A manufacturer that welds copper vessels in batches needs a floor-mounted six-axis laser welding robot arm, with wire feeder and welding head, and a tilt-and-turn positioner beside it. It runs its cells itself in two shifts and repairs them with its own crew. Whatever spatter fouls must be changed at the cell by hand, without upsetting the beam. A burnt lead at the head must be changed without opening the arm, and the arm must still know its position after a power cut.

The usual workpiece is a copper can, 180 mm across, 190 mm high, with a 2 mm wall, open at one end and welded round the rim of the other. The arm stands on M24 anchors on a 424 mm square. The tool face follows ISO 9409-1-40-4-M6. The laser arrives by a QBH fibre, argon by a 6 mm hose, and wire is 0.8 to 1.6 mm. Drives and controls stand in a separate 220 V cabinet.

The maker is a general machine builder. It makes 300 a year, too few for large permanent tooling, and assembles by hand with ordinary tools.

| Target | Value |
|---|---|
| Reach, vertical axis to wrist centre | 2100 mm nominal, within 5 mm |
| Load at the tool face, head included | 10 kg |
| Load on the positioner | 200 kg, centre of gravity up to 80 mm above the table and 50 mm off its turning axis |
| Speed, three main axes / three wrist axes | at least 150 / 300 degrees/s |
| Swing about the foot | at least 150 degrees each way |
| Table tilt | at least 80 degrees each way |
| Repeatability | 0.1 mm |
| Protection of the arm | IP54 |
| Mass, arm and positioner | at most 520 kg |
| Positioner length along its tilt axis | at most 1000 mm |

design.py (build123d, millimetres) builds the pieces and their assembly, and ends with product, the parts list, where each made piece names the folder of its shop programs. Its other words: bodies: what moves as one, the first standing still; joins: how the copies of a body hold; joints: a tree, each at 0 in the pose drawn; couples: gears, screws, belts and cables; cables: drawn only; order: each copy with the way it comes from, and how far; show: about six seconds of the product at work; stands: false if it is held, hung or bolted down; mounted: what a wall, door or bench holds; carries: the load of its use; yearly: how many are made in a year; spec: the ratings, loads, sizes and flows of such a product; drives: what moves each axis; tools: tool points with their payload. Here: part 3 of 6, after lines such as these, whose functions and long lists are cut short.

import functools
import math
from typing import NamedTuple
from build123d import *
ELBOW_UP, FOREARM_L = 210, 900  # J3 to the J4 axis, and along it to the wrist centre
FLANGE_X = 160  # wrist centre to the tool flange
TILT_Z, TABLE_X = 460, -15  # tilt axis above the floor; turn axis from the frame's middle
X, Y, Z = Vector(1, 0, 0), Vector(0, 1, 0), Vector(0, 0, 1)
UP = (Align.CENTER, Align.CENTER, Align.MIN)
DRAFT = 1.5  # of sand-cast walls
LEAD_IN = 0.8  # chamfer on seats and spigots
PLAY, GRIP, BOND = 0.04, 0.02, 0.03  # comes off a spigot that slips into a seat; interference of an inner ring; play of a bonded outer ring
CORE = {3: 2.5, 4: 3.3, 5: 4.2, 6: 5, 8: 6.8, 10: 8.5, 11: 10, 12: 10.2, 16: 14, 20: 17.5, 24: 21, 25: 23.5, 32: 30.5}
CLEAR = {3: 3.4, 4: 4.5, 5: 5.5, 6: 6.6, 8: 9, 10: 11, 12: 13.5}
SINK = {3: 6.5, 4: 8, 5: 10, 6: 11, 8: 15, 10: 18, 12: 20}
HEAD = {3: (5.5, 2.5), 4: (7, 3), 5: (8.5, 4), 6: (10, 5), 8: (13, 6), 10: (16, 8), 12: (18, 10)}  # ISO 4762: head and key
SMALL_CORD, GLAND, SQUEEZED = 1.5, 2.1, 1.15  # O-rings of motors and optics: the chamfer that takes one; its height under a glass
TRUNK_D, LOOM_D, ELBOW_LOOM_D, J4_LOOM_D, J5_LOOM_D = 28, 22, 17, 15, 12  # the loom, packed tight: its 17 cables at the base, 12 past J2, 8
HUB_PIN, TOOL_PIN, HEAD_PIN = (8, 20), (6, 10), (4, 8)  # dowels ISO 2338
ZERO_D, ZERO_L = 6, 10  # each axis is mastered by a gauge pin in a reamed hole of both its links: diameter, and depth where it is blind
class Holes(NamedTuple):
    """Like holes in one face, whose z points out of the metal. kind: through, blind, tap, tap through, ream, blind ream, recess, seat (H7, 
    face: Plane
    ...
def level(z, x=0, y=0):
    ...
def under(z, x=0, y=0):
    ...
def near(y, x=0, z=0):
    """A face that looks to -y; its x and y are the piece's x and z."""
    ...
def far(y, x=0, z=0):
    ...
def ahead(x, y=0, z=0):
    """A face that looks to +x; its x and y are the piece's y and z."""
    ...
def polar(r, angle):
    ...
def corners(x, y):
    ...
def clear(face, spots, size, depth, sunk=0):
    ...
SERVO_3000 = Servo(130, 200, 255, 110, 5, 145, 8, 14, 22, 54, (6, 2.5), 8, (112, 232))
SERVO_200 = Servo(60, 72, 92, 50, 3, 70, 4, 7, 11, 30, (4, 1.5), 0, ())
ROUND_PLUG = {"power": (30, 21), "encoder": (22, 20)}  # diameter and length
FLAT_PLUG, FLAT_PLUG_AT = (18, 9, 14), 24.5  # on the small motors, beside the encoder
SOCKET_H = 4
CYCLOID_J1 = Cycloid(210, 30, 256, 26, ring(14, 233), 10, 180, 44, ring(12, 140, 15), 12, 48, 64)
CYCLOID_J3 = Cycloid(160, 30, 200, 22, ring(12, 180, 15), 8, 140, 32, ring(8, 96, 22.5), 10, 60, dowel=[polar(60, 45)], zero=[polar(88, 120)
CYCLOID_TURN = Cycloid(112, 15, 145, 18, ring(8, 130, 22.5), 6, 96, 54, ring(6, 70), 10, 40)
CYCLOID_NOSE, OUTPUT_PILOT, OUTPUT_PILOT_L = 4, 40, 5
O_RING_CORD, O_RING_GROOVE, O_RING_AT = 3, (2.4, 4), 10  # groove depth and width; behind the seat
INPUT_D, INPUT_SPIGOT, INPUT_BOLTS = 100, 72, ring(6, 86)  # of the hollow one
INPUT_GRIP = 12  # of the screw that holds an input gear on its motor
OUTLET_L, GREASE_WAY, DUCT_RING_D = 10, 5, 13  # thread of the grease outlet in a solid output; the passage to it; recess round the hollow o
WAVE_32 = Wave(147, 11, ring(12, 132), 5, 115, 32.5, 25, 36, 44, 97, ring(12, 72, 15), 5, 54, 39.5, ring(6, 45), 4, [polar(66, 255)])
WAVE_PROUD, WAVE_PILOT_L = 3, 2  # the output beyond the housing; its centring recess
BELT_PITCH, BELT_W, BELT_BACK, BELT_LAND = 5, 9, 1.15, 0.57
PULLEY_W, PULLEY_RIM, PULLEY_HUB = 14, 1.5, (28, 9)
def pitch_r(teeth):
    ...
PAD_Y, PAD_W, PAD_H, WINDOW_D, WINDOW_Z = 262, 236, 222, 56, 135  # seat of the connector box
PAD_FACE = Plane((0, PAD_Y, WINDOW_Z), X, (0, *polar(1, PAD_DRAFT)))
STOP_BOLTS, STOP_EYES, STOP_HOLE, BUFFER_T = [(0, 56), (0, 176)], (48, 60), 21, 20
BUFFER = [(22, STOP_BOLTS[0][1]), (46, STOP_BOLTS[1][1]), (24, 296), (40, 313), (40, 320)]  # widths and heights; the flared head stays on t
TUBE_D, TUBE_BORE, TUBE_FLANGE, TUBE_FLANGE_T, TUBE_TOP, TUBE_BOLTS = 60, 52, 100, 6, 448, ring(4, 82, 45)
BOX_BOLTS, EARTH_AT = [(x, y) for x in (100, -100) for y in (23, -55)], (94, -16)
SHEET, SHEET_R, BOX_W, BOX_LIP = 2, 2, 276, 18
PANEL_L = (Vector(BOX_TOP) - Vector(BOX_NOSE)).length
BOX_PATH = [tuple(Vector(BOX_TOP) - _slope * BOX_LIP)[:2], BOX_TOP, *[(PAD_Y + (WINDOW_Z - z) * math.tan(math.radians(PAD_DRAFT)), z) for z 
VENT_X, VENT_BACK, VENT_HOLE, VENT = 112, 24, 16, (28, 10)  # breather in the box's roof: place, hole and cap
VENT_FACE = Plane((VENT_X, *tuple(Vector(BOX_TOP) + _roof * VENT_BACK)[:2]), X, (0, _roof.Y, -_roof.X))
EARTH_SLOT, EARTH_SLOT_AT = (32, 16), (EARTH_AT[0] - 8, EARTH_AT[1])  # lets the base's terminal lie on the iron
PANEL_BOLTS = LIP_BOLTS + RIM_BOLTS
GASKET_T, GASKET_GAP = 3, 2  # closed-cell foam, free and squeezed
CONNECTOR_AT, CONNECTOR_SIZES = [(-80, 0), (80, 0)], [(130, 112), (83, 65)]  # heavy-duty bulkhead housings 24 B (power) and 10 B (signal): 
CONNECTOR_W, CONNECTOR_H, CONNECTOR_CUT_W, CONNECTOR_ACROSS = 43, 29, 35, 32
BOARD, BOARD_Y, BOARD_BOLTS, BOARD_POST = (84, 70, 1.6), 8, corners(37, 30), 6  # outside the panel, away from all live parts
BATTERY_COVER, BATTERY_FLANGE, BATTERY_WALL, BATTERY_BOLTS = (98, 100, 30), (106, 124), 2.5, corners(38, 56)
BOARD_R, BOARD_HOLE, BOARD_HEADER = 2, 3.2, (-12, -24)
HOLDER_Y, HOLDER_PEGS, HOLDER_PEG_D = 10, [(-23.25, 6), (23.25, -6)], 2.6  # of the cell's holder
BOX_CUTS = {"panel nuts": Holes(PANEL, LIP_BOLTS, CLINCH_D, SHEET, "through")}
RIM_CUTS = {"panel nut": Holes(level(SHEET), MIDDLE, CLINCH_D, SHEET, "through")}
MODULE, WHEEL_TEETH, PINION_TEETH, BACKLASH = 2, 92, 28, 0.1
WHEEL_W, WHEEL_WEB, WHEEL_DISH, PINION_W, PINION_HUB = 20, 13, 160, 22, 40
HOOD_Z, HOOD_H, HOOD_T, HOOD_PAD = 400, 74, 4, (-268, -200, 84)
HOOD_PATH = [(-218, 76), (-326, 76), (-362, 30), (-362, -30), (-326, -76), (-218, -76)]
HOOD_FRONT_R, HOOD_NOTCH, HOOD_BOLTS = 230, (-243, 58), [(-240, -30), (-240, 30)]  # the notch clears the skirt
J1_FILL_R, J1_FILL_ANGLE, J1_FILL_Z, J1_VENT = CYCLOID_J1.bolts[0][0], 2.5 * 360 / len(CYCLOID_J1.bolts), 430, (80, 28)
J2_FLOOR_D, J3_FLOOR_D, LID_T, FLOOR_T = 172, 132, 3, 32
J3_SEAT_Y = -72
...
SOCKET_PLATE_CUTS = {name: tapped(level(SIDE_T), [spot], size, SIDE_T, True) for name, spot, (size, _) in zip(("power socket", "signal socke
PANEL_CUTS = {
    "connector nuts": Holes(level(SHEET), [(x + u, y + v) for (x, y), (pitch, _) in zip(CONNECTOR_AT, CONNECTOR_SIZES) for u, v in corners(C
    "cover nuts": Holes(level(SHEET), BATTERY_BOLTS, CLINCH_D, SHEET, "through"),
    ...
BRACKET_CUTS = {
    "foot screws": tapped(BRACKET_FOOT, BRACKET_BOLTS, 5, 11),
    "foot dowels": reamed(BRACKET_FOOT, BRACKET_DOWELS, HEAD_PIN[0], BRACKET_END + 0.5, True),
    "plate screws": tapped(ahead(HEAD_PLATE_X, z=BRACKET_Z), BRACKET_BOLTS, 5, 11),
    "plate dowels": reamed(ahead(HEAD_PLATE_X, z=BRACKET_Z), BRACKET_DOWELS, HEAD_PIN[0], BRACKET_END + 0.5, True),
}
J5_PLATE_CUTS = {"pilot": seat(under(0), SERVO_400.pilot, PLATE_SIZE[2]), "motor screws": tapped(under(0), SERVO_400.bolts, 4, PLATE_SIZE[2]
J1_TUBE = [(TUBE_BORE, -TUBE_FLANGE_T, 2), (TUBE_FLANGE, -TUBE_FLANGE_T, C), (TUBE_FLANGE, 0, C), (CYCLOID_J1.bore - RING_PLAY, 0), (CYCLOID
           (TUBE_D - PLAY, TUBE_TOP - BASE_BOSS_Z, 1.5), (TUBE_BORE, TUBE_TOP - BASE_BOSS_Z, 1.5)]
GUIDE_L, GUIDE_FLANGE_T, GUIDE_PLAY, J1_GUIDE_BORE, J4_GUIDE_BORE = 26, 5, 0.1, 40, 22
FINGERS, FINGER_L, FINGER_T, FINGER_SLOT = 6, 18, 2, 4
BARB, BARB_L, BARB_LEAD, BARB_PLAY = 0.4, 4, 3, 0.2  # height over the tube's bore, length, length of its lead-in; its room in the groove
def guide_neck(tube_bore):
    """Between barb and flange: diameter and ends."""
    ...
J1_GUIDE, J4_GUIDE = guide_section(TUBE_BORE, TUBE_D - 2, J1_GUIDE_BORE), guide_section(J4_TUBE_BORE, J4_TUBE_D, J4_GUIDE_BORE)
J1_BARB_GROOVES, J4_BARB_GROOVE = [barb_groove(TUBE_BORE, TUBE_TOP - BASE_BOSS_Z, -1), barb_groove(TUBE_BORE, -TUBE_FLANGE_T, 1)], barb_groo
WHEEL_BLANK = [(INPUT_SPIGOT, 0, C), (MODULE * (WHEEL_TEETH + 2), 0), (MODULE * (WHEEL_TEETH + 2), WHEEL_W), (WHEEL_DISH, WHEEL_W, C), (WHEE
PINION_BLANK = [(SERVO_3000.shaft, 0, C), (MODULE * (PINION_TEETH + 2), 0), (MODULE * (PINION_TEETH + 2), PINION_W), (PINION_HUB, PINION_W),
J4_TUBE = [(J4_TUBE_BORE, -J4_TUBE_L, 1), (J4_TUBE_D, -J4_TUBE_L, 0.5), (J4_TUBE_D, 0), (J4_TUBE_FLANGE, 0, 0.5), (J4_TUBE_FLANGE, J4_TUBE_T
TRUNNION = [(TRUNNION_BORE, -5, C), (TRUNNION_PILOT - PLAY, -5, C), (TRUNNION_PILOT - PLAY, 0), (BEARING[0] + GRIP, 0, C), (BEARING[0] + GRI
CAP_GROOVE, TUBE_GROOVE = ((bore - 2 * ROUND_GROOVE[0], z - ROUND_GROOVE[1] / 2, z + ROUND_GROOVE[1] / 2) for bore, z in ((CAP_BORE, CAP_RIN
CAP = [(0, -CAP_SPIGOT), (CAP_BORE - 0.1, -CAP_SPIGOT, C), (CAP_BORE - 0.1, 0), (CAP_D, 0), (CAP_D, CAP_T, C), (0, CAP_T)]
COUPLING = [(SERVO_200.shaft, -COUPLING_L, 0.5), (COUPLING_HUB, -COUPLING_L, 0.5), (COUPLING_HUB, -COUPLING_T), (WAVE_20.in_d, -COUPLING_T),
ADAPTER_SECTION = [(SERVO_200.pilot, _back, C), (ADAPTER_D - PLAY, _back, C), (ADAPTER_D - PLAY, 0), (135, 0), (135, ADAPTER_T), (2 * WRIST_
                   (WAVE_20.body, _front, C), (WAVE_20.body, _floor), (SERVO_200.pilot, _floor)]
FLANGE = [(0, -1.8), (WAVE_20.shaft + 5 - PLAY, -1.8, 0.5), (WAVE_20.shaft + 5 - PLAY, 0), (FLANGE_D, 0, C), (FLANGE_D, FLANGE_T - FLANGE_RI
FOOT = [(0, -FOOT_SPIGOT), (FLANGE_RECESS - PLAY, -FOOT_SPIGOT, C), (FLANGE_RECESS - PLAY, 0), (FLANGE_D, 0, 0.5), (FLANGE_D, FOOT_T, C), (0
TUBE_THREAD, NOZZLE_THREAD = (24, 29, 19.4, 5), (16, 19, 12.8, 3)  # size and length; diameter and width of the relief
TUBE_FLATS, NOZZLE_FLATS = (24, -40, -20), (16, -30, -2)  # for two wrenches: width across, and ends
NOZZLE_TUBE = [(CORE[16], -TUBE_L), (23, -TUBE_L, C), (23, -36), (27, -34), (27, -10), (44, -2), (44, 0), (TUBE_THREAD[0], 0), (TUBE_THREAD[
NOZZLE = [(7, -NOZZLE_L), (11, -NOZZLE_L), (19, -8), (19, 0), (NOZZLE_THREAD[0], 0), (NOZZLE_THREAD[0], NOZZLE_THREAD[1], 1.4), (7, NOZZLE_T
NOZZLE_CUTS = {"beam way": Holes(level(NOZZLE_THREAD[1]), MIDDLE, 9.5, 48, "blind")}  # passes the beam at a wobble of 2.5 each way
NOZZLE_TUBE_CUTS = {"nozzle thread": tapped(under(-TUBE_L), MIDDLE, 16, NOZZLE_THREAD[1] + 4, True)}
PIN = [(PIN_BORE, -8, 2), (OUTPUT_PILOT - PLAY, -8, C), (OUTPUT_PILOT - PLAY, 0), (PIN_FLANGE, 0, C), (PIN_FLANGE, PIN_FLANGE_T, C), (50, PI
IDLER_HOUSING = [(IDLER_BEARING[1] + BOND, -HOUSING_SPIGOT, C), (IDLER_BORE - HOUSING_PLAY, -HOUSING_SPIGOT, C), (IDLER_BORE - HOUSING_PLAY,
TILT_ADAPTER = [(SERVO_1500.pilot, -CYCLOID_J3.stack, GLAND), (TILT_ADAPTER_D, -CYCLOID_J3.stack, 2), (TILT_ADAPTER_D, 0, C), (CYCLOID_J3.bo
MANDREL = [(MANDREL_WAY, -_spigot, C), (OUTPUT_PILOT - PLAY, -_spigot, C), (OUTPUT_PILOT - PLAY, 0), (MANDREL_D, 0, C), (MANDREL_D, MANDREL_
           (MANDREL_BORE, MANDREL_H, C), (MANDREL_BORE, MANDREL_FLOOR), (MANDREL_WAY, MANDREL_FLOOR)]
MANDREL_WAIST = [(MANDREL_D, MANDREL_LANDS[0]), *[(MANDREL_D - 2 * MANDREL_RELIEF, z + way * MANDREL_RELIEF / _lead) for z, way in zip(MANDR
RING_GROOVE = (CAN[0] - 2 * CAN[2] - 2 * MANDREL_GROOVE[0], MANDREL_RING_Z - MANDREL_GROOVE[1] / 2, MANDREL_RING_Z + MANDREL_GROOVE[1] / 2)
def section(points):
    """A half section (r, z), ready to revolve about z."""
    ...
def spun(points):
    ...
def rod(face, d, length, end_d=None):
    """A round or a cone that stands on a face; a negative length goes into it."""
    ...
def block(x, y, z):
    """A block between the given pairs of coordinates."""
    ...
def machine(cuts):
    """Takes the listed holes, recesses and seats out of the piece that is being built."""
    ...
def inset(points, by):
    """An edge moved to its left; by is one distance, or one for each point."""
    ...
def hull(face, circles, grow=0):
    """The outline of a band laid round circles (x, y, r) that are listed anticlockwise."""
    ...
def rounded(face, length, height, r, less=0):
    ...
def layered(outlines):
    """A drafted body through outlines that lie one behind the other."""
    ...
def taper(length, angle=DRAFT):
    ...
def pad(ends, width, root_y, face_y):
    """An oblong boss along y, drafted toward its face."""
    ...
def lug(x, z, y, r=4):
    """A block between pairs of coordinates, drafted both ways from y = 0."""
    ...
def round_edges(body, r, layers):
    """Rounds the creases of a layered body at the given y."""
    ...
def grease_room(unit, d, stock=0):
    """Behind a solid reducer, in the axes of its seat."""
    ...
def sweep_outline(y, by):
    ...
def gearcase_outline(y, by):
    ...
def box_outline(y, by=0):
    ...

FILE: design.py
@functools.cache
def elbow_skin():
    with BuildPart() as skin:
        add(layered([sweep_outline(*layer) for layer in SWEEP_LAYERS]))
        add(round_edges(layered([gearcase_outline(*layer) for layer in GEARCASE_LAYERS]), 12, [-60, 60]))
        add(near(0).location * spun([(0, -RING_FAR_Y), (RING_R - 6, -RING_FAR_Y), (RING_R - 1, 6 - RING_FAR_Y), (RING_R, 0), (RING_R - 2, -J3_SEAT_Y), (0, -J3_SEAT_Y)]))
        add(layered([box_outline(-40), box_outline(ELBOW_BOX_Y)]))
        add(rod(J4_FACE, 2 * J4_BARREL_R, -60))
        with BuildSketch(near(-30)) as root:  # gusset under the box
            Polygon((142, 150), (150, 100), (222, 76), (286, 136), (280, 150), align=None)
        with BuildSketch(near(-104)) as tip:
            Polygon((160, 148), (164, 136), (222, 126), (266, 138), (264, 148), align=None)
        loft([root.sketch, tip.sketch], ruled=True)
        for x in FEEDER_POSTS:
            add(lug((x - 12, x + 12), (FEEDER_Z - 36, FEEDER_Z + 8), (FEEDER_Y - 14, 12)) & block((0, 400), (-100, 100), (0, FEEDER_Z)))
        add(pad(ELBOW_PAD, 22, -46, SWEEP_LAYERS[0][0] - PAD_PROUD))
        add(pad([(96, 2), (146, 16)], 20, -40, -66))  # rib to the ring
        for x, z in SPARE_BOLTS:
            add(rod(far(SPARE_Y, BOX_X + x, ELBOW_UP + z), 17, GEARCASE_LAYERS[-1][0] - SPARE_Y, 19))
        add(rod(ELBOW_CLIP, 17, SWEEP_LAYERS[-1][0] - 2 - ELBOW_CLIP.origin.Y, 21))  # for the loom's clip
        for x, top in RING_LUGS:
            add(lug((x - 14, x + 14), (top - 36, top), (-44, 6), 2))
        for x, z in BOX_LUGS:
            add(lug(x, z, (-36, BOX_LUG_Y)))
    return skin.part


def motor_well():
    """Round the J3 motor."""
    return rod(J3_BACK.offset(WELL_STEP), MOTOR_WELL_D, RING_FAR_Y - J3_MOTOR_Y - WELL_STEP, MOTOR_WELL_D + 3)

@functools.cache
def elbow_room(stock=0):
    """Round the J4 motor and its belt, and down the sweep."""
    with BuildPart() as room:
        add(layered([sweep_outline(y, by) for y, by in ((SWEEP_LAYERS[0][0] + ELBOW_WALL, 25), (-37, 8), (25, 8), (SWEEP_LAYERS[-1][0] - ELBOW_WALL, 19))]))
        add(rod(far(-100), 2 * RING_R - 6, 200), mode=Mode.SUBTRACT)
        add(layered([gearcase_outline(y, by) for y, by in ((-73, 21), (-57, 9), (57, 9), (73, 21))]))
        extrude(box_outline(ELBOW_BOX_Y, ELBOW_WALL).moved(Pos(0, -stock, 0)), -100 - stock)
        add(rod(J4_FACE.offset(stock), WAVE_32.body - 2 * stock, -50 - stock))
        add(layered([near(y) * cornered_outline(points) for y, points in GUSSET_ROOM]))
        (left, right), (low, high) = BOX_LUGS[1]  # the lug beside the gusset is hollow too
        add(lug((left + ELBOW_WALL, right - ELBOW_WALL), (low + ELBOW_WALL, high + ELBOW_WALL), (GUSSET_ROOM[0][0], BOX_LUG_Y + ELBOW_WALL)))
        for x, z in COVER_BOLTS:
            add(pad([(BOX_X + x, ELBOW_UP + z), (BOX_X + x, ELBOW_UP + z * 1.2)], 12, ELBOW_BOX_Y + 22, ELBOW_BOX_Y - stock), mode=Mode.SUBTRACT)
        for way in (1, -1):  # ledges for the motor's mount
            x = J4_MOTOR_X + MOUNT_T / 2
            add(pad([(x, ELBOW_UP + way * MOUNT_BOLT), (x, ELBOW_UP + way * 80)], 16, MOUNT_Y + 22, MOUNT_Y + SEAT_BOSS[1]), mode=Mode.SUBTRACT)
            add(rod(near(MOUNT_Y + SEAT_BOSS[1], x, ELBOW_UP + way * MOUNT_BOLT), SEAT_BOSS[0], SEAT_BOSS[1] + stock), mode=Mode.SUBTRACT)
    return room.part


def make_elbow():
    with BuildPart() as elbow:
        add(elbow_skin())
        add(elbow_room(), mode=Mode.SUBTRACT)
        add(motor_well(), mode=Mode.SUBTRACT)
        add(J3_FACE.location * grease_room(CYCLOID_J3, J3_GREASE_D), mode=Mode.SUBTRACT)
        machine(ELBOW_CUTS)
    return elbow.part


# ================================================================ forearm
def fore_outline(y, above, below):
    """An arch from the hub to the round nose."""
    under_edge = inset(FORE_UNDER, [below, below, below, below * 1.1, below * 1.1])
    under_edge[0] = (FORE_UNDER[0][0] + above, under_edge[0][1])
    start = NOSE_ARC[0] - max(below - above, 0) * 0.8
    upper = inset([*FORE_TOP, *FORE_BACK], above)
    with BuildSketch(near(y)) as outline:
        with BuildLine():
            nose = CenterArc((0, 0), NOSE_R - above, start, NOSE_ARC[1] + 360 - start)
            top = Spline(nose @ 1, *upper[:len(FORE_TOP)])
            back = Spline(top @ 1, *upper[len(FORE_TOP):], under_edge[0])
            Spline(*under_edge, nose @ 0)
        make_face()
    return outline.sketch


def both_sides(layers):
    return [(-y, *rest) for y, *rest in layers[::-1] if y] + list(layers)


@functools.cache
def fore_skin():
    lip = J4_OUT_X + HUB_T + 2
    with BuildPart() as hub:
        add(rod(ahead(HUB_X), 2 * HUB_R, 130))
        split(bisect_by=Plane((lip, 0, -HUB_R), Y, (-math.sin(math.radians(SCOOP_ANGLE)), 0, math.cos(math.radians(SCOOP_ANGLE)))))
    with BuildPart() as skin:
        add(layered([fore_outline(*layer) for layer in both_sides(FORE_LAYERS)]))
        add(hub.part)
        add(layered([hull(near(y), BELT_CASE, taper(CASE_Y - y)) for y in (SLOT_HALF - 8, CASE_Y)]))
        for x, z in FORE_LUGS:
            add(layered([hull(near(y), [(x, z, LUG_W / 2), (x, z + LUG_RISE, LUG_W / 2)], taper(LUG_Y - y)) for y in (SLOT_HALF - 8, LUG_Y)]))
    return skin.part


def fork_slot(grow=0):
    """Between the cheeks, and the tunnel under the arch that leads there from the hub."""
    half, start = SLOT_HALF + grow, J4_OUT_X + HUB_T - grow
    with BuildPart() as slot:
        extrude(hull(level(-130), [(SLOT_X + SLOT_HALF, 0, half), (NOSE_R + 20, 0, half)]), 310)
        extrude(hull(ahead(start), [(0, 0, half), (0, -90, half)]), SLOT_X + 2 * SLOT_HALF - start)
        add(rod(ahead(start), 400, 90) - rod(ahead(start), 2 * (HUB_R - SCOOP_WALL), 90), mode=Mode.SUBTRACT)
        add(rod(ahead(start), 2 * (HUB_R - SCOOP_WALL), 90) & block((-700, 0), (-100, 100), (-100, -14 + grow)))  # the scoop
    return slot.part


@functools.cache
def fore_room(stock=0):
    """The hollow of the arch and both cheeks, the belt case and the room behind the cap."""
    inner = SLOT_HALF + FORE_WALL - 1
    with BuildPart() as room:
        add(layered([fore_outline(*layer) for layer in both_sides([(80, 8, 9), (FORE_HALF - FORE_WALL, 13, 45)])]))
        add(block((J4_OUT_X + HUB_T + 12, -40), (-120, 120), (-100, 200)), mode=Mode.INTERSECT)
        add(rod(far(J5_SEAT_Y + 3), CAP_D + 8, -180), mode=Mode.SUBTRACT)
        extrude(hull(level(-130), [(SLOT_X + SLOT_HALF, 0, inner), (0, 0, inner)]), 310, mode=Mode.SUBTRACT)
        extrude(hull(ahead(HUB_X), [(0, 0, inner), (0, -90, inner)]), SLOT_X + 2 * SLOT_HALF - HUB_X, mode=Mode.SUBTRACT)
        extrude(hull(far(J5_SEAT_Y + 3), [(x, -z, r) for x, z, r in BELT_CASE[::-1]], -CASE_RIM), CASE_Y + stock - J5_SEAT_Y - 3)
        add(rod(near(BEARING_Y - BEARING[2] - 3), CAP_BORE - 6, FORE_HALF + BEARING_Y - BEARING[2] - 3))
        for y, width in ((-85, 18), (J5_SEAT_Y + 3, 26)):
            add(rod(far(y), NOSE_ROOM_D, width))
        extrude(rounded(ahead(-90, -76, 10), 20, 44, 8), 50)  # cable way to the cap
        add(rod(level(SLOT_HALF - 10, FORE_PORT_X), FORE_PORT_D, 30))
        for x, _ in PLATE_BOLTS[:2]:  # ribs for the motor's plate
            add(block((J5_MOTOR_X + x - 8, J5_MOTOR_X + x + 8), (J5_MOTOR_Y - 14, J5_MOTOR_Y - SEAT_BOSS[1]), (-20, 160)), mode=Mode.SUBTRACT)
        for x, z in PLATE_BOLTS:
            add(rod(far(J5_MOTOR_Y - SEAT_BOSS[1], J5_MOTOR_X + x, J5_MOTOR_Z + z), SEAT_BOSS[0], SEAT_BOSS[1] + stock), mode=Mode.SUBTRACT)
    return room.part


def hub_room():
    """Over the J4 reducer's flange."""
    return rod(ahead(HUB_X), WAVE_32.od + 7, J4_OUT_X - HUB_X - WAVE_PILOT_L)


def make_forearm():
    with BuildPart() as forearm:
        add(fore_skin())
        add(fork_slot(), mode=Mode.SUBTRACT)
        add(fore_room(), mode=Mode.SUBTRACT)
        add(hub_room(), mode=Mode.SUBTRACT)
        machine(FORE_CUTS)
    return forearm.part


# ================================================================ wrist body
def wrist_outline(y, by):
    with BuildSketch(near(y)) as outline:
        with BuildLine():
            back = CenterArc((0, 0), WRIST_R - by, 84, 192)
            Polyline(back @ 1, (WRIST_X, by - WRIST_H), (WRIST_X, WRIST_H - by), back @ 0)
        make_face()
    return outline.sketch


@functools.cache
def wrist_skin():
    return layered([wrist_outline(*layer) for layer in both_sides([(0, 0), (WRIST_HALF - 4, 1.5), (WRIST_HALF, 5)])])


def wrist_room():
    """Round the J6 motor."""
    with BuildPart() as room:
        extrude(rounded(ahead(WRIST_ROOM[2] + 8), 2 * WRIST_ROOM[0], 2 * WRIST_ROOM[1], 5), WRIST_X - WRIST_ROOM[2] - 30)
    return room.part


def make_wrist_body():
    with BuildPart() as wrist:
        add(wrist_skin())
        add(wrist_room(), mode=Mode.SUBTRACT)
        machine(WRIST_CUTS)
    return wrist.part


# ================================================================ turned pieces
def chamfered(profile):
    """A turned section as (r, z), with its chamfers cut."""
    points, out = [Vector(p[0] / 2, p[1]) for p in profile], []
    for k, corner in enumerate(points):
        if len(profile[k]) > 2:
            out += [corner + (other - corner).normalized() * profile[k][2] for other in (points[k - 1], points[(k + 1) % len(points)])]
        else:
            out.append(corner)
    return [(p.X, p.Y) for p in out]


def sleeve(inner, outer, z0, z1):
    return spun([(inner / 2, z0), (outer / 2, z0), (outer / 2, z1), (inner / 2, z1)])


def flats(across, z0, z1):
    """What a round piece loses to two flats for a wrench."""
    return [block((-50, 50), y, (z0, z1)) for y in ((across / 2, 50), (-50, -across / 2))]


def turned(profile, cuts, *less):
    with BuildPart() as piece:
        revolve(section(chamfered(profile)), Axis.Z)
        for groove in less:
            add(groove, mode=Mode.SUBTRACT)
        machine(cuts)
    return piece.part


def keyway_to(motor):
    return motor.shaft / 2 + motor.key[1] + 0.3


def keyway(motor):
    return block((0, keyway_to(motor)), (-motor.key[0] / 2, motor.key[0] / 2), (-200, 200))


def tooth_gaps(teeth, width):
    """The gaps of an involute spur gear of 20 degrees, with a tooth on +x."""
    pitch, angle = MODULE * teeth / 2, math.radians(20)
    base, root, tip = pitch * math.cos(angle), pitch - 1.25 * MODULE, pitch + MODULE + 0.3
    involute = lambda r: math.tan(a := math.acos(min(base / r, 1))) - a
    half_gap = lambda r: math.degrees(math.pi / (2 * teeth) + BACKLASH / (2 * pitch) - involute(pitch) + involute(r))
    radii = [root + (tip - root) * k / 5 for k in range(6)]
    with BuildSketch() as gap:
        with BuildLine():
            left, right = (Spline(*[polar(r, way * half_gap(r)) for r in radii]) for way in (1, -1))
            Line(left @ 0, right @ 0)
            Line(left @ 1, right @ 1)
        make_face()
    with BuildPart() as gaps:
        with BuildSketch():
            with PolarLocations(0, teeth, 180 / teeth):
                add(gap.sketch)
        extrude(amount=width)
    return gaps.part


def make_j1_tube():
    return turned(J1_TUBE, J1_TUBE_CUTS, sleeve(TUBE_GROOVE[0], CYCLOID_J1.bore, *TUBE_GROOVE[1:]), *[sleeve(0, *groove) for groove in J1_BARB_GROOVES])


def guide(profile, tube_bore):
    d, *ends = guide_neck(tube_bore)
    with BuildPart() as piece:
        revolve(section(chamfered(profile)), Axis.Z)
        add(sleeve(d, tube_bore + 2 * BARB + 1, *ends), mode=Mode.SUBTRACT)
        with BuildSketch(level(-GUIDE_L)):
            with PolarLocations(tube_bore / 2, FINGERS):
                Rectangle(4 * FINGER_T, FINGER_SLOT)
        extrude(amount=FINGER_L, mode=Mode.SUBTRACT)
    return piece.part


def make_j1_guide():
    return guide(J1_GUIDE, TUBE_BORE)


def make_tube_bush():
    return guide(J4_GUIDE, J4_TUBE_BORE)


def make_centre_wheel():
    return turned(WHEEL_BLANK, WHEEL_CUTS, tooth_gaps(WHEEL_TEETH, WHEEL_W))


def make_pinion():
    return turned(PINION_BLANK, {}, tooth_gaps(PINION_TEETH, PINION_W), keyway(SERVO_3000))


def make_j4_tube():
    return turned(J4_TUBE, J4_TUBE_CUTS, sleeve(0, *J4_BARB_GROOVE))


def make_trunnion():
    return turned(TRUNNION, TRUNNION_CUTS)


def make_wrist_cap():
    return turned(CAP, CAP_CUTS, sleeve(CAP_GROOVE[0], CAP_BORE, *CAP_GROOVE[1:]))


def make_coupling():
    return turned(COUPLING, COUPLING_CUTS, keyway(SERVO_200))


def make_tool_flange():
    return turned(FLANGE, FLANGE_CUTS)


def make_bracket_foot():
    return turned(FOOT, FOOT_CUTS)


def make_nozzle_tube():
    return turned(NOZZLE_TUBE, NOZZLE_TUBE_CUTS, sleeve(TUBE_THREAD[2], TUBE_THREAD[0] + 1, 0, TUBE_THREAD[3]), *flats(*TUBE_FLATS))


def make_nozzle():
    return turned(NOZZLE, NOZZLE_CUTS, sleeve(NOZZLE_THREAD[2], NOZZLE_THREAD[0] + 1, 0, NOZZLE_THREAD[3]), *flats(*NOZZLE_FLATS))


def make_idler_pin():
    return turned(PIN, PIN_CUTS)


def make_idler_housing():
    return turned(IDLER_HOUSING, HOUSING_CUTS, block((-HOUSING_SLIT / 2, HOUSING_SLIT / 2), (-HOUSING_D, HOUSING_PORT[1]), (-HOUSING_SPIGOT, HOUSING_T)))


def make_tilt_adapter():
    return turned(TILT_ADAPTER, TILT_ADAPTER_CUTS)


def make_mandrel():  # centres and holds the workpiece
    return turned(MANDREL, MANDREL_CUTS, spun(chamfered(MANDREL_WAIST)), sleeve(RING_GROOVE[0], CAN[0], *RING_GROOVE[1:]))


def make_idler_cap():
    with BuildPart() as cap:
        with Locations((0, 0, 1)):
            Cylinder(IDLER_D / 2, IDLER_L - 1, align=UP)
        fillet(cap.edges().sort_by(Axis.Z)[-1], 2 * SHEET)
        offset(amount=-SHEET, openings=cap.faces().sort_by(Axis.Z)[0])
        machine(IDLER_CAP_CUTS)
    return cap.part


# ================================================================ plates
def plate(outline, thickness, cuts=None):
    with BuildPart() as piece:
        extrude(outline, thickness, dir=Z)
        machine(cuts or {})
    return piece.part


def disc_outline(d):
    with BuildSketch() as outline:
        Circle(d / 2)
    return outline.sketch


def cornered_outline(points, r=0, holes=(), d=0):
    with BuildSketch() as outline:
        Polygon(*points, align=None)
        if r:
            fillet(outline.vertices(), r)
        if holes:
            with Locations(*holes):
                Circle(d / 2, mode=Mode.SUBTRACT)
    return outline.sketch


def arch_outline(r, drop):
    """Round on top, with straight sides that drop below the middle."""
    with BuildSketch() as outline:
        with BuildLine():
            top = CenterArc((0, 0), r, 0, 180)
            Polyline(top @ 1, (-r, -drop), (r, -drop), top @ 0)
        make_face()
    return outline.sketch


def buffer_outline():
    side = [(width / 2, y) for width, y in BUFFER]
    with BuildSketch() as outline:
        Polygon(*side, *[(-x, y) for x, y in side[::-1]], align=None)
        for spot, d in zip(STOP_BOLTS, STOP_EYES):
            with Locations(spot):
                Circle(d / 2)
        fillet([v for v in outline.vertices() if STOP_BOLTS[0][1] < v.Y < side[3][1] - 1 and abs(v.Y - STOP_BOLTS[1][1]) > 1], BUFFER_T / 2)
        fillet([v for v in outline.vertices() if v.Y > side[3][1] - 1], 2)
        with Locations(*STOP_BOLTS):
            Circle(STOP_HOLE / 2, mode=Mode.SUBTRACT)
    return outline.sketch


def make_buffer():
    return plate(buffer_outline(), BUFFER_T)


def make_j2_lid():
    return plate(disc_outline(J2_FLOOR_D - 2), LID_T, J2_LID_CUTS)


def j3_lid_outline():
    with BuildSketch() as outline:
        Circle(J3_FLOOR_D / 2 - 1)
        for spot, d in J3_LID_HOLES:
            with Locations(spot):
                Circle(d / 2, mode=Mode.SUBTRACT)
    return outline.sketch


def make_j3_lid():
    return plate(j3_lid_outline(), LID_T, J3_LID_CUTS)


def belt_lid_outline():
    with BuildSketch() as outline:
        add(hull(level(0), BELT_CASE))
        with Locations(*CASE_BOLTS):
            Circle(CLEAR[3] / 2, mode=Mode.SUBTRACT)
    return outline.sketch


def make_belt_lid():
    return plate(belt_lid_outline(), LID_T)


def belt_gasket_outline():
    with BuildSketch() as outline:
        add(belt_lid_outline())
        add(hull(level(0), BELT_CASE, -CASE_RIM), mode=Mode.SUBTRACT)
    return outline.sketch


def make_belt_gasket():
    return plate(belt_gasket_outline(), GASKET_T)


def cover_gasket_outline():
    """A frame on the box's rim, with an ear round each of the cover's posts."""
    with BuildSketch() as outline:
        add(rounded(level(0), *ELBOW_BOX))
        add(rounded(level(0), *ELBOW_BOX, ELBOW_WALL), mode=Mode.SUBTRACT)
        for x, y in COVER_BOLTS:
            with Locations((x, y + math.copysign(COVER_EAR / 4, y))):
                Rectangle(COVER_EAR, COVER_EAR / 2)
        with Locations(*COVER_BOLTS):
            Circle(COVER_EAR / 2)
            Circle(COVER_EAR_HOLE / 2, mode=Mode.SUBTRACT)
    return outline.sketch


def make_cover_gasket():
    return plate(cover_gasket_outline(), GASKET_T)


def j5_plate_outline():
    with BuildSketch() as outline:
        RectangleRounded(*PLATE_SIZE[:2], 12)
        with Locations(*PLATE_BOLTS):  # slots to tension the belt
            SlotCenterToCenter(PLATE_SLOT, CLEAR[4], mode=Mode.SUBTRACT)
    return outline.sketch


def make_j5_plate():
    return plate(j5_plate_outline(), PLATE_SIZE[2], J5_PLATE_CUTS)


def mount_outline():
    ear, (body, wing) = EAR_X, MOUNT_HALF
    with BuildSketch() as outline:
        Polygon((body, -body), (body, body), (ear, body), (ear, wing), (ear - MOUNT_EAR, wing), (ear - MOUNT_EAR, -wing), (ear, -wing), (ear, -body), align=None)
        fillet([v for v in outline.vertices() if abs(v.Y) < body + 1], 5)
    return outline.sketch


def make_j4_mount():
    return plate(mount_outline(), MOUNT_T, MOUNT_CUTS)


def box_side_outline():
    return cornered_outline(BOX_PATH[1:-1], SHEET + SHEET_R)


def make_box_side():
    return plate(box_side_outline(), SHEET)


def panel_outline():
    with BuildSketch() as outline:
        RectangleRounded(BOX_W, round(PANEL_L) - 4, 3)
        for spot, (_, length) in zip(CONNECTOR_AT, CONNECTOR_SIZES):
            with Locations(spot):
                RectangleRounded(CONNECTOR_CUT_W, length, 2, mode=Mode.SUBTRACT)
        with Locations(*PANEL_BOLTS):
            Circle(CLEAR[4] / 2, mode=Mode.SUBTRACT)
    return outline.sketch


def make_box_panel():
    return plate(panel_outline(), SHEET, PANEL_CUTS)


def box_rim_outline():
    return cornered_outline(corners(BOX_LIP / 2, PANEL_L / 2 - BOX_LIP))


def make_box_rim():
    return plate(box_rim_outline(), SHEET, RIM_CUTS)


def gasket_outline(outer, inner, bolts):
    with BuildSketch() as outline:
        RectangleRounded(*outer, 5)
        RectangleRounded(*inner, 5, mode=Mode.SUBTRACT)
        with Locations(*bolts):
            Circle(CLEAR[4] / 2, mode=Mode.SUBTRACT)
    return outline.sketch


def panel_gasket_outline():
    return gasket_outline((BOX_W - 2, round(PANEL_L) - 9), (BOX_W - 2 * BOX_LIP + 4, round(PANEL_L) - 2 * BOX_LIP), PANEL_BOLTS)


def make_panel_gasket():
    return plate(panel_gasket_outline(), GASKET_T)

def battery_gasket_outline():
    return gasket_outline([size - 1 for size in BATTERY_FLANGE], [size - 2 * BATTERY_WALL for size in BATTERY_COVER[:2]], BATTERY_BOLTS)


def make_battery_gasket():
    return plate(battery_gasket_outline(), GASKET_T)


def trunnion_bush_outline():
    with BuildSketch() as outline:
        Circle(TRUNNION_BORE / 2 + 0.3)
        with Locations((BUSH_HOLE_X, 0)):
            Circle(J5_LOOM_D / 2, mode=Mode.SUBTRACT)
            Rectangle(TRUNNION_BORE, 0.6, align=(Align.MIN, Align.CENTER), mode=Mode.SUBTRACT)  # it opens to go over the cables
    return outline.sketch


def make_trunnion_bush():
    return plate(trunnion_bush_outline(), BUSH_T)


def hood_top_outline():
    with BuildSketch() as outline:
        Polygon(*HOOD_PATH, align=None)
        fillet([v for v in outline.vertices() if v.X < HOOD_NOTCH[0]], SHEET + SHEET_R)
        Circle(HOOD_FRONT_R, mode=Mode.SUBTRACT)
        with Locations(*HOOD_BOLTS):
            Circle(CLEAR[6] / 2, mode=Mode.SUBTRACT)
    return outline.sketch


def make_hood_top():
    return plate(hood_top_outline(), HOOD_T)


def frame_side_outline():
    half = [(FRAME_HALF, FRAME_Z), (FRAME_HALF, SIDE_TOP), (FRAME_HALF - END_T, SIDE_TOP), (VALLEY, VALLEY_Z)]
    with BuildSketch() as outline:
        Polygon(*half, *[(-x, z) for x, z in half[::-1]], align=None)
        fillet([v for v in outline.vertices() if abs(v.Y - VALLEY_Z) < 1], VALLEY_R)
    return outline.sketch


def make_frame_side():
    return plate(frame_side_outline(), SIDE_T)


def frame_floor_outline():
    with BuildSketch() as outline:
        Rectangle(2 * (FRAME_HALF - END_T), 2 * END_R)
        with Locations((TABLE_X, 0)):  # the turn drive and its box go in from below
            RectangleRounded(DRIVE_BOX[0] + 8, DRIVE_BOX[1] + 8, 8, mode=Mode.SUBTRACT)
    return outline.sketch


def make_frame_floor():
    return plate(frame_floor_outline(), SIDE_T)


def end_outline(window=False):
    with BuildSketch() as outline:
        add(arch_outline(END_R, TILT_Z - FRAME_Z))
        if window:
            with Locations((END_WINDOW[0], END_WINDOW[1] - TILT_Z)):
                RectangleRounded(*END_WINDOW[2:], 3, mode=Mode.SUBTRACT)
    return outline.sketch


def make_drive_end():
    with BuildPart() as end:
        extrude(end_outline(), END_T, dir=-Z)
        machine(DRIVE_END_CUTS)
    return end.part


def make_idler_end():
    with BuildPart() as end:
        extrude(end_outline(window=True), END_T, dir=-Z)
        machine(IDLER_END_CUTS)
    return end.part


def frame_foot_outline():
    return cornered_outline(corners(FOOT_PLATE[0] / 2, FOOT_PLATE[1] / 2), 2, [(0, 18)], 18)


def make_frame_foot():
    return plate(frame_foot_outline(), FRAME_Z)


def gusset_outline():
    return cornered_outline([(0, 0), (GUSSET[0], 0), (GUSSET[0], 5), (5, GUSSET[1]), (0, GUSSET[1])])


def make_gusset():
    return plate(gusset_outline(), SIDE_T)


def socket_plate_outline():
    return cornered_outline(corners(SOCKET_PLATE[0] / 2, SOCKET_PLATE[1] / 2), 5, SOCKET_BOLTS, 6)


def make_socket_plate():
    return plate(socket_plate_outline(), SIDE_T, SOCKET_PLATE_CUTS)


def cheek_outline():
    return arch_outline(CHEEK_R, CRADLE_Z - TILT_Z)


def make_cradle_cheek():
    with BuildPart() as cheek:
        extrude(cheek_outline(), CRADLE_T, dir=-Z)
        machine(CHEEK_CUTS)
    return cheek.part


def cradle_outline():
    with BuildSketch() as outline:
        Rectangle(2 * CRADLE_HALF, CRADLE_W)
        Rectangle(*CRADLE_DECK)
        fillet([v for v in outline.vertices() if abs(v.X) < CRADLE_HALF - 1], 5)
    return outline.sketch


def make_cradle_plate():
    return plate(cradle_outline(), CRADLE_T, CRADLE_CUTS)


def cradle_pad_outline():
    return cornered_outline(corners(CRADLE_PAD_L / 2, CRADLE_W / 2))


def make_cradle_pad():
    return plate(cradle_pad_outline(), SIDE_T)


def table_outline():
    with BuildSketch() as outline:
        Circle(TABLE_D / 2)
        with Locations(TABLE_PORT):
            Circle(20, mode=Mode.SUBTRACT)
    return outline.sketch


def make_table():
    return plate(table_outline(), TABLE_T, TABLE_CUTS)


def shroud_end_outline():
    return arch_outline(END_R, TILT_Z - SHROUD_Z)


def make_shroud_end():
    return plate(shroud_end_outline(), SHEET)


def shroud_floor_outline():
    return cornered_outline(corners(END_R - SHEET, (SHROUD_L - SHEET - 1) / 2))


def make_shroud_floor():
    return plate(shroud_floor_outline(), SHEET)


def box_floor_outline():
    return rounded(level(0), *DRIVE_BOX, SHEET + SHEET_R)


def box_back_outline():
    return cornered_outline(corners(DRIVE_BOX[0] / 2, DRIVE_BOX_H / 2), 0, [(BOX_PORT[0], BOX_PORT[1] - DRIVE_BOX_MIDDLE)], CABLE_PORT_D)


def make_drive_box_back():
    return plate(box_back_outline(), SHEET)


def make_drive_box_floor():
    return plate(box_floor_outline(), SHEET)


# ================================================================ folded sheet
def folded(path):
    """The section of a sheet whose outside follows the path; the metal lies to its left."""
    ways = [(Vector(b) - Vector(a)).normalized() for a, b in zip(path, path[1:])]
    inner = []
    for point, a, b in zip(path, ways[:1] + ways, ways + ways[-1:]):
        inner.append(Vector(point) + Vector(-a.Y - b.Y, a.X + b.X) * (SHEET / (1 + a.dot(b))))
    with BuildSketch() as strip:
        with BuildLine():
            FilletPolyline(*path, radius=SHEET_R + SHEET)
            FilletPolyline(*inner, radius=SHEET_R)
            Line(path[0], inner[0])
            Line(path[-1], inner[-1])
        make_face()
    return strip.sketch


def make_box_wall():
    with BuildPart() as wall:
        extrude(Plane.YZ * folded(BOX_PATH), BOX_W / 2, both=True)
        with BuildSketch(PAD_FACE):
            Circle(WINDOW_D / 2)
            with Locations(*BOX_BOLTS):
                Circle(CLEAR[6] / 2)
            with Locations(EARTH_SLOT_AT):
                SlotOverall(*EARTH_SLOT)
        extrude(amount=SHEET + 1, both=True, mode=Mode.SUBTRACT)
        add(rod(VENT_FACE.offset(1), VENT_HOLE, -SHEET - 2), mode=Mode.SUBTRACT)
        machine(BOX_CUTS)
    return wall.part


def make_hood_band():
    with BuildPart() as band:
        extrude(folded(HOOD_PATH), HOOD_H, dir=Z)
        with BuildSketch(Plane.XZ):
            Polygon((HOOD_NOTCH[0], 0), (HOOD_PATH[0][0], 0), (HOOD_PATH[0][0], HOOD_H - 1), HOOD_NOTCH, align=None)
        extrude(amount=100, both=True, mode=Mode.SUBTRACT)
    return band.part


def make_shroud():
    with BuildPart() as shroud:
        with BuildSketch(level(1)):
            add(arch_outline(END_R, TILT_Z - SHROUD_Z))
            add(arch_outline(END_R - SHEET, TILT_Z), mode=Mode.SUBTRACT)
        extrude(amount=SHROUD_L - SHEET - 1)
        for angle in SHROUD_ANGLES:
            add(rod(radial(END_R + 1, angle, -FRAME_HALF - SHROUD_SCREW_X), CLEAR[5], -SHEET - 3), mode=Mode.SUBTRACT)
    return shroud.part


def make_drive_box():
    with BuildPart() as box:
        extrude(level(DRIVE_BOX_Z + SHEET) * folded(DRIVE_BOX_PATH), DRIVE_BOX_H, dir=Z)
        with BuildSketch(near(-DRIVE_BOX[1] / 2, z=DRIVE_SLOT[2])):
            SlotOverall(DRIVE_SLOT[1], DRIVE_SLOT[0], rotation=90)
        extrude(amount=-SHEET, mode=Mode.SUBTRACT)
        machine(DRIVE_BOX_CUTS)
    return box.part


# ================================================================ milled and moulded pieces
def make_turn_adapter():
    with BuildPart() as adapter:
        extrude(rounded(level(0), *TURN_ADAPTER, 8), -CYCLOID_TURN.stack)
        machine(TURN_ADAPTER_CUTS)
    return adapter.part


def adapter_outline():
    return rounded(level(0), 2 * WRIST_HALF, 2 * WRIST_H - 4, 12)


def make_j6_adapter():
    with BuildPart() as adapter:
        revolve(section(chamfered(ADAPTER_SECTION)), Axis.Z)
        extrude(adapter_outline(), J6_SEAT_X - J6_MOTOR_X, both=True, mode=Mode.INTERSECT)
        machine(ADAPTER_CUTS)
    return adapter.part


def bracket_band(half, end, r):
    """A strip that leaves the tool flange along its axis and bends to level."""
    way, across = Vector(*polar(1, -TOOL_DIP)), Vector(*polar(1, 90 - TOOL_DIP))
    edges = []
    for side in (1, -1):
        start = way * (FLANGE_X + FOOT_T + end) + across * (side * half)
        z = BRACKET_Z + side * half
        edges.append([start, start + way * ((z - start.Y) / way.Y), Vector(HEAD_PLATE_X - end, z)])
    with BuildSketch() as band:
        with BuildLine():
            top, bottom = FilletPolyline(*edges[0], radius=r - half), FilletPolyline(*edges[1], radius=r + half)
            Line(edges[0][0], edges[1][0])
            Line(edges[0][2], edges[1][2])
        make_face()
        if end:
            fillet([v for v in band.vertices() if any((Vector(v) - edge[k]).length < 0.01 for edge in edges for k in (0, 2))], 3.5)
    return band.sketch


def bracket_outline():
    with BuildSketch() as outline:
        add(bracket_band(BRACKET_H / 2, 0, 50))
        add(bracket_band(BRACKET_H / 2 - BRACKET_BAR, BRACKET_END, 50), mode=Mode.SUBTRACT)
    return outline.sketch


def make_head_bracket():
    with BuildPart() as bracket:
        extrude(Plane.XZ * bracket_outline(), BRACKET_T / 2, both=True)
        machine(BRACKET_CUTS)
    return bracket.part


def head_plate_outline():
    return rounded(level(0, y=PLATE_Z - BEAM_Z), *HEAD_PLATE, 3)


def make_head_plate():
    return plate(head_plate_outline(), HEAD_PLATE_T, HEAD_PLATE_CUTS)


def head_body_outline():
    with BuildSketch() as outline:
        with Locations(((BODY_X + BODY_END) / 2, 0)):
            Rectangle(BODY_END - BODY_X, 2 * BODY_HALF)
        chamfer(outline.vertices().group_by(Axis.X)[-1], 4)
    return outline.sketch


def make_head_body():
    with BuildPart() as body:
        extrude(Pos(0, 0, BODY_UNDER) * head_body_outline(), BODY_H, dir=Z)
        machine(BODY_CUTS)
    return body.part


def focus_outline():
    return rounded(level(0, FOCUS_X - BEAM_X), *FOCUS_BLOCK[:2], 3)


def make_focus_block():
    with BuildPart() as holder:
        extrude(focus_outline(), -FOCUS_BLOCK[2])
        machine(FOCUS_CUTS)
    return holder.part


def window_outline():
    return rounded(level(0), *WINDOW_BLOCK[:2], 4)


def drawer_outline(play=0, beyond=0):
    """Round behind the beam, and straight to the window block's front."""
    return Pos(-DRAWER_BACK, 0) * Rot(0, 0, 90) * arch_outline((DRAWER_W + play) / 2, DRAWER_BACK + WINDOW_BLOCK[0] / 2 + beyond)


def make_window_block():
    (d, rise, angle), height = BLOCK_CONE, WINDOW_BLOCK[2]
    r = d / 2 + taper(rise, angle)
    with BuildPart() as holder:
        extrude(window_outline(), -height)
        add(spun([(0, -height), (d / 2, -height), (r, rise - height), (r, 0), (0, 0)]), mode=Mode.INTERSECT)
        extrude(drawer_outline(DRAWER_PLAY, 1), DRAWER_T - DRAWER_Z, dir=-Z, mode=Mode.SUBTRACT)
        machine(WINDOW_CUTS)
    return holder.part


def make_window_drawer():
    with BuildPart() as drawer:
        extrude(drawer_outline(), DRAWER_T, dir=-Z)
        machine(DRAWER_CUTS)
    return drawer.part


def drawer_lid_outline():
    with BuildSketch() as outline:
        add(drawer_outline(-0.6, -0.3))
        Circle(APERTURE / 2, mode=Mode.SUBTRACT)
    return outline.sketch


def make_drawer_lid():
    return plate(drawer_lid_outline(), LID_T, DRAWER_LID_CUTS)


def drawer_front_outline():
    with BuildSketch() as outline:
        with Locations((0, FRONT_Z)):
            Rectangle(*DRAWER_FRONT[:2])
        chamfer(outline.vertices(), 6)
    return outline.sketch


def make_drawer_front():
    return plate(drawer_front_outline(), DRAWER_FRONT[2], FRONT_CUTS)


def cover_facet(z):
    return Plane((*polar(COVER_FACET, 225), z), z_dir=-Z.rotate(Axis((0, 0, 0), (1, -1, 0)), FACET_SLOPE))


def cover_skin():
    """The cover's outside, with the counterbores."""
    wall_h = COVER_H - COVER_BEVEL
    with BuildPart() as skin:
        add(layered([rounded(level(z), *ELBOW_BOX, less) for z, less in ((0, 0), (wall_h, taper(wall_h)), (COVER_H, COVER_BEVEL))]))
        split(bisect_by=cover_facet(COVER_H))
        for spot in COVER_BOLTS:
            add(rod(level(COVER_H, *spot), SINK[4] + 0.3, -COVER_SINK, SINK[4]), mode=Mode.SUBTRACT)
    return skin.part


def make_elbow_cover():
    roof, step = COVER_H - COVER_WALL, COVER_H - COVER_SINK - 2.5
    with BuildPart() as room:  # with its posts and their ribs
        add(layered([rounded(level(z), *ELBOW_BOX, less) for z, less in ((0, COVER_WALL), (COVER_H - COVER_BEVEL - 1, COVER_WALL + 0.3), (roof, COVER_BEVEL + 1.3))]))
        split(bisect_by=cover_facet(roof))
        extrude(rounded(level(0), *ELBOW_BOX, -1), GASKET_GAP)  # the gasket lies under the rim
        for x, y in COVER_BOLTS:
            add(Pos(x, y) * spun([(0, 0), (4.4, 0), (4.7, step - 1.5), (6.2, step), (6.4, roof), (0, roof)]), mode=Mode.SUBTRACT)
            with BuildSketch(level(roof, x, y + math.copysign(7, y))):
                Rectangle(2, 14)
            extrude(amount=2 - roof, taper=1, mode=Mode.SUBTRACT)
    with BuildPart() as cover:
        add(cover_skin())
        add(room.part, mode=Mode.SUBTRACT)
        for spot in COVER_BOLTS:
            add(rod(level(0, *spot), CLEAR[4] + 0.4, COVER_H - COVER_SINK, CLEAR[4]), mode=Mode.SUBTRACT)
    return cover.part


def battery_hood(less=0):
    height = BATTERY_COVER[2] - less
    with BuildPart() as hood:
        extrude(rounded(level(0), *BATTERY_COVER[:2], 8, less), height, taper=DRAFT)
        fillet(hood.edges().group_by(Axis.Z)[-1], 4 - less)
    return hood.part


def make_battery_cover():
    with BuildPart() as cover:
        extrude(rounded(level(0), *BATTERY_FLANGE, 5), BATTERY_WALL, taper=DRAFT)
        add(battery_hood())
        add(battery_hood(BATTERY_WALL), mode=Mode.SUBTRACT)
        with Locations(*BATTERY_BOLTS):
            Hole(CLEAR[4] / 2)
    return cover.part


def make_battery_board():
    pegs = Holes(level(BOARD[2], y=HOLDER_Y), HOLDER_PEGS, HOLDER_PEG_D, BOARD[2], "through")
    return plate(cornered_outline(corners(BOARD[0] / 2, BOARD[1] / 2), BOARD_R, BOARD_BOLTS, BOARD_HOLE), BOARD[2], {"pegs": pegs})


# ================================================================ bought: servo motors
def motor_outline(motor, z):
    with BuildSketch(level(z)) as outline:
        Rectangle(motor.frame, motor.frame)
        Circle(motor.circle / 2 + motor.screw + 1.5, mode=Mode.INTERSECT)
    return outline.sketch


def motor_case(motor, z0, z1):
    """A length of the case, its corners relieved for the flange's screws."""
    with BuildPart() as case:
        with BuildSketch(level(z0)):
            add(motor_outline(motor, 0))
            with Locations(*[(x * 1.12, y * 1.12) for x, y in motor.bolts]):
                Circle(motor.circle * 0.06 + HEAD[motor.screw][0] / 2 + 1, mode=Mode.SUBTRACT)
        extrude(amount=z1 - z0)
    return case.part


def brake_z(motor):
    return -round(0.72 * motor.body)


def encoder_d(motor):
    return 0.7 * motor.frame if motor.sockets else 36


def make_stator(motor):
    with BuildPart() as stator:
        extrude(motor_outline(motor, 0), -motor.flange)
        add(motor_case(motor, brake_z(motor), -motor.flange))
        Cylinder(motor.pilot / 2 - PLAY / 2, motor.pilot_l, align=UP)
        with Locations(*motor.bolts):
            Hole(CLEAR[motor.screw] / 2)
        if motor.sockets:
            add(rod(ahead(motor.frame / 2, z=-motor.sockets[0]), ROUND_PLUG["power"][0] + 4, SOCKET_H))
        add(rod(level(brake_z(motor)), motor.frame / 2 + 1, -brake_z(motor) - motor.flange - 4), mode=Mode.SUBTRACT)
        Hole(motor.shaft / 2 + 3.03)
    return stator.part


def make_brake(motor):
    with BuildPart() as brake:
        add(motor_case(motor, -motor.body, brake_z(motor)))
        add(rod(level(brake_z(motor) - 6), 0.7 * motor.frame + 1, -5), mode=Mode.SUBTRACT)  # room of the friction disc
        Hole(motor.shaft / 2 + 3.03)
    return brake.part


def make_encoder(motor):
    with BuildPart() as encoder:
        add(spun(chamfered([(0, -motor.body), (0, -motor.length), (encoder_d(motor), -motor.length, motor.frame / 30), (encoder_d(motor), -motor.body)])))
        if motor.sockets:
            add(rod(ahead(encoder_d(motor) / 2 - 4, z=-motor.sockets[1]), ROUND_PLUG["encoder"][0] + 4, SOCKET_H + 4))
        add(rod(level(-motor.body), encoder_d(motor) - 8, -12), mode=Mode.SUBTRACT)  # room of the code disc
    return encoder.part


def make_rotor(motor):
    collar, brake = motor.pilot_l + 1, brake_z(motor)
    with BuildPart() as rotor:
        add(spun(chamfered([(0, collar), (motor.shaft - 0.02, collar), (motor.shaft - 0.02, motor.reach, LEAD_IN), (0, motor.reach)])))
        add(rod(level(collar), motor.shaft + 6, -collar - motor.body - 5))
        add(rod(level(brake + 4), motor.frame / 2, -brake - motor.flange - 12))  # magnets
        add(rod(level(brake - 6.3), 0.7 * motor.frame, -4.4))  # brake disc
        add(rod(level(-motor.body - 5), encoder_d(motor) - 12, -2))  # code disc
        add(block((0, motor.shaft / 2 + motor.key[1]), (0.01 - motor.key[0] / 2, motor.key[0] / 2 - 0.01), (collar + 3, motor.reach - 3)))
        if motor.end_screw:
            add(rod(level(motor.reach), motor.end_screw, -3 * motor.end_screw), mode=Mode.SUBTRACT)
    return rotor.part


def make_round_plug(kind):
    d, length = ROUND_PLUG[kind]
    return spun(chamfered([(0, 0), (d, 0, 1), (d, 0.4 * length, 1), (d - 4, 0.4 * length), (d - 4, length, 2), (0, length)]))


def make_flat_plug():
    with BuildPart() as plug:
        extrude(rounded(level(0), *FLAT_PLUG[:2], 2), FLAT_PLUG[2])
    return plug.part


def plug_faces(motor):
    """Where the power plug and the encoder plug sit."""
    if motor.sockets:
        return ahead(motor.frame / 2 + SOCKET_H, z=-motor.sockets[0]), ahead(encoder_d(motor) / 2 + SOCKET_H, z=-motor.sockets[1])
    return under(-motor.body, y=FLAT_PLUG_AT), under(-motor.body, y=-FLAT_PLUG_AT)


# ================================================================ bought: reducers, belts and bearings
def make_cycloid_case(unit):
    groove = O_RING_AT + O_RING_GROOVE[1] / 2
    with BuildPart() as case:
        add(spun(chamfered([(unit.out_d + 0.06, -unit.back), (unit.body - PLAY, -unit.back, LEAD_IN), (unit.body - PLAY, 0), (unit.od - PLAY, 0, 1), (unit.od - PLAY, unit.flange, 1.5),
                            (unit.body - PLAY, unit.flange), (unit.body - PLAY, unit.flange + CYCLOID_NOSE, LEAD_IN), (unit.out_d + 0.06, unit.flange + CYCLOID_NOSE)])))
        add(sleeve(unit.body - 2 * O_RING_GROOVE[0], unit.body + 1, -groove, O_RING_GROOVE[1] - groove), mode=Mode.SUBTRACT)
        add(sleeve(0, unit.out_d + 12, 2, 10), mode=Mode.SUBTRACT)  # ring of pins
        machine({"screws": clear(level(unit.flange), unit.bolts, unit.screw, unit.flange, unit.flange - unit.grip)})
        with Locations(*[(*spot, unit.flange) for spot in unit.bolts]):
            Cylinder(SINK[unit.screw] / 2, CYCLOID_NOSE, align=UP, mode=Mode.SUBTRACT)
        for spot in unit.zero:
            add(rod(level(0, *spot), ZERO_D + 2, unit.flange), mode=Mode.SUBTRACT)
        if unit.bore:  # grease inlet, from the flange to the output's bearing
            inlet, depth = level(0, *polar(J1_FILL_R, -J1_FILL_ANGLE)), unit.flange - 6
            add(rod(inlet, DUCT_RING_D, SQUEEZED), mode=Mode.SUBTRACT)
            add(rod(inlet, CORE[8], depth + 3), mode=Mode.SUBTRACT)
            add(rod(radial(J1_FILL_R, -J1_FILL_ANGLE, depth), GREASE_WAY, unit.out_d / 2 - J1_FILL_R - 1), mode=Mode.SUBTRACT)
    return case.part


def output_thread(unit):
    return 2 * unit.out_screw


def gear_end(unit, motor):
    return motor.reach - unit.stack + INPUT_GRIP + motor.end_screw + 1


def make_cycloid_output(unit, motor=None):
    with BuildPart() as output:
        add(spun(chamfered([(0, 1 - unit.back), (unit.out_d - PLAY, 1 - unit.back), (unit.out_d - PLAY, unit.out_z, LEAD_IN), (0, unit.out_z)])))
        add(sleeve(unit.out_d - 10, unit.out_d + 11, 2.1, 9.9))  # the cycloid discs
        if unit.bore:
            Hole(unit.bore / 2)
            add(rod(level(0), INPUT_D + 0.06, -unit.back), mode=Mode.SUBTRACT)
            add(sleeve(0, INPUT_D + 12, -20.05, -9.95), mode=Mode.SUBTRACT)  # race of the input's bearing
        else:
            add(spun(chamfered([(0, unit.out_z), (OUTPUT_PILOT - PLAY, unit.out_z), (OUTPUT_PILOT - PLAY, unit.out_z + OUTPUT_PILOT_L, LEAD_IN), (0, unit.out_z + OUTPUT_PILOT_L)])))
            add(rod(level(-unit.back), motor.shaft + 17, unit.back + gear_end(unit, motor) + 2), mode=Mode.SUBTRACT)
            outlet, bearing = Vector(0, 0, unit.out_z + OUTPUT_PILOT_L - OUTLET_L - 3), Vector(0, unit.out_d / 2 + 2, unit.flange - 4)
            add(rod(level(unit.out_z + OUTPUT_PILOT_L), 8, -OUTLET_L), mode=Mode.SUBTRACT)  # grease outlet, and its passage from the output's bearing
            add(rod(level(outlet.Z + 3), CORE[8], -6), mode=Mode.SUBTRACT)
            add(rod(Plane(outlet, X, bearing - outlet), GREASE_WAY, (bearing - outlet).length), mode=Mode.SUBTRACT)
        for spot in unit.dowel:
            add(rod(level(unit.out_z, *spot), HUB_PIN[0], -HUB_PIN[1] / 2), mode=Mode.SUBTRACT)
        with Locations(*[(*spot, unit.out_z) for spot in unit.out_bolts]):
            Hole(unit.out_screw / 2, output_thread(unit))
    return output.part


def make_input_gear(motor):
    """Origin on the motor's flange; its teeth are not drawn."""
    start, end = motor.pilot_l + 4, motor.reach + INPUT_GRIP + motor.end_screw + 1
    with BuildPart() as gear:
        add(spun(chamfered([(motor.shaft, start, LEAD_IN), (motor.shaft + 16, start), (motor.shaft + 16, end, 2), (SINK[motor.end_screw], end), (SINK[motor.end_screw], motor.reach + INPUT_GRIP),
                            (CLEAR[motor.end_screw], motor.reach + INPUT_GRIP), (CLEAR[motor.end_screw], motor.reach), (motor.shaft, motor.reach)])))
        add(keyway(motor) & rod(level(0), 100, motor.reach), mode=Mode.SUBTRACT)
    return gear.part


def make_centre_shaft():
    unit = CYCLOID_J1
    with BuildPart() as shaft:
        add(spun(chamfered([(unit.bore, -unit.stack - 8), (INPUT_SPIGOT - 0.02, -unit.stack - 8, LEAD_IN), (INPUT_SPIGOT - 0.02, -unit.stack), (INPUT_D, -unit.stack), (INPUT_D, -0.1), (unit.bore, -0.1)])))
        add(sleeve(INPUT_D - 4, INPUT_D + 11.9, -20, -10))  # its bearing
        with Locations(*[(*spot, -unit.stack) for spot in INPUT_BOLTS]):
            Cylinder(3, 14, align=UP, mode=Mode.SUBTRACT)
    return shaft.part


def make_wave_housing(unit):
    front = unit.out_z - WAVE_PROUD
    with BuildPart() as housing:
        add(spun(chamfered([(unit.shaft + 0.06, -unit.back), (unit.body - PLAY, -unit.back, LEAD_IN), (unit.body - PLAY, 0), (unit.od, 0, 0.5), (unit.od, unit.flange, 0.5), (unit.body - PLAY, unit.flange),
                            (unit.body - PLAY, front, LEAD_IN), (unit.out_d + 0.06, front), (unit.out_d + 0.06, 2), (unit.shaft + 0.06, 2)])))
        add(sleeve(0, unit.body - 16, 8 - unit.back, -4), mode=Mode.SUBTRACT)  # room of the flexspline
        with Locations(*unit.bolts):
            Hole(CLEAR[unit.screw] / 2)
        for spot in unit.zero:
            add(rod(level(0, *spot), ZERO_D + 2, unit.flange), mode=Mode.SUBTRACT)
    return housing.part

def make_wave_output(unit):
    with BuildPart() as output:
        add(spun(chamfered([(unit.shaft + 0.06, 2.1), (unit.out_d - PLAY, 2.1), (unit.out_d - PLAY, unit.out_z, 0.5), (unit.shaft + 5, unit.out_z), (unit.shaft + 5, unit.out_z - 2), (unit.shaft + 0.06, unit.out_z - 2)])))
        with Locations(*[(*spot, unit.out_z) for spot in unit.out_bolts]):
            Hole(unit.out_screw / 2, output_thread(unit))
    return output.part


def make_wave_input(unit):
    with BuildPart() as shaft:
        add(spun([(d / 2, z) for d, z in [(unit.bore, -unit.in_z), (unit.in_d, -unit.in_z), (unit.in_d, -unit.back - 0.4), (unit.shaft, -unit.back - 0.4), (unit.shaft, unit.out_z - 2.5), (unit.bore, unit.out_z - 2.5)]]))
        add(sleeve(unit.shaft - 1, unit.body - 17, 8.2 - unit.back, -4.2))  # wave generator
        with Locations(*[(*spot, -unit.in_z) for spot in unit.in_bolts]):
            Cylinder(unit.in_screw / 2, 1.5 * unit.in_screw + 0.5, align=UP, mode=Mode.SUBTRACT)
    return shaft.part


def pulley_rim(teeth, sides=(1, -1)):
    """Teeth about z = 0, with a groove on +x, and a flange on each of the sides."""
    r = pitch_r(teeth) - BELT_LAND
    with BuildPart() as rim:
        with BuildSketch():
            Circle(r)
            with PolarLocations(r - 0.2, teeth):
                SlotOverall(4, 3.3, mode=Mode.SUBTRACT)
        extrude(amount=PULLEY_W / 2, both=True)
        with Locations(*[(0, 0, side * (PULLEY_W - PULLEY_RIM) / 2) for side in sides]):
            Cylinder(r + 3, PULLEY_RIM)
    return rim.part
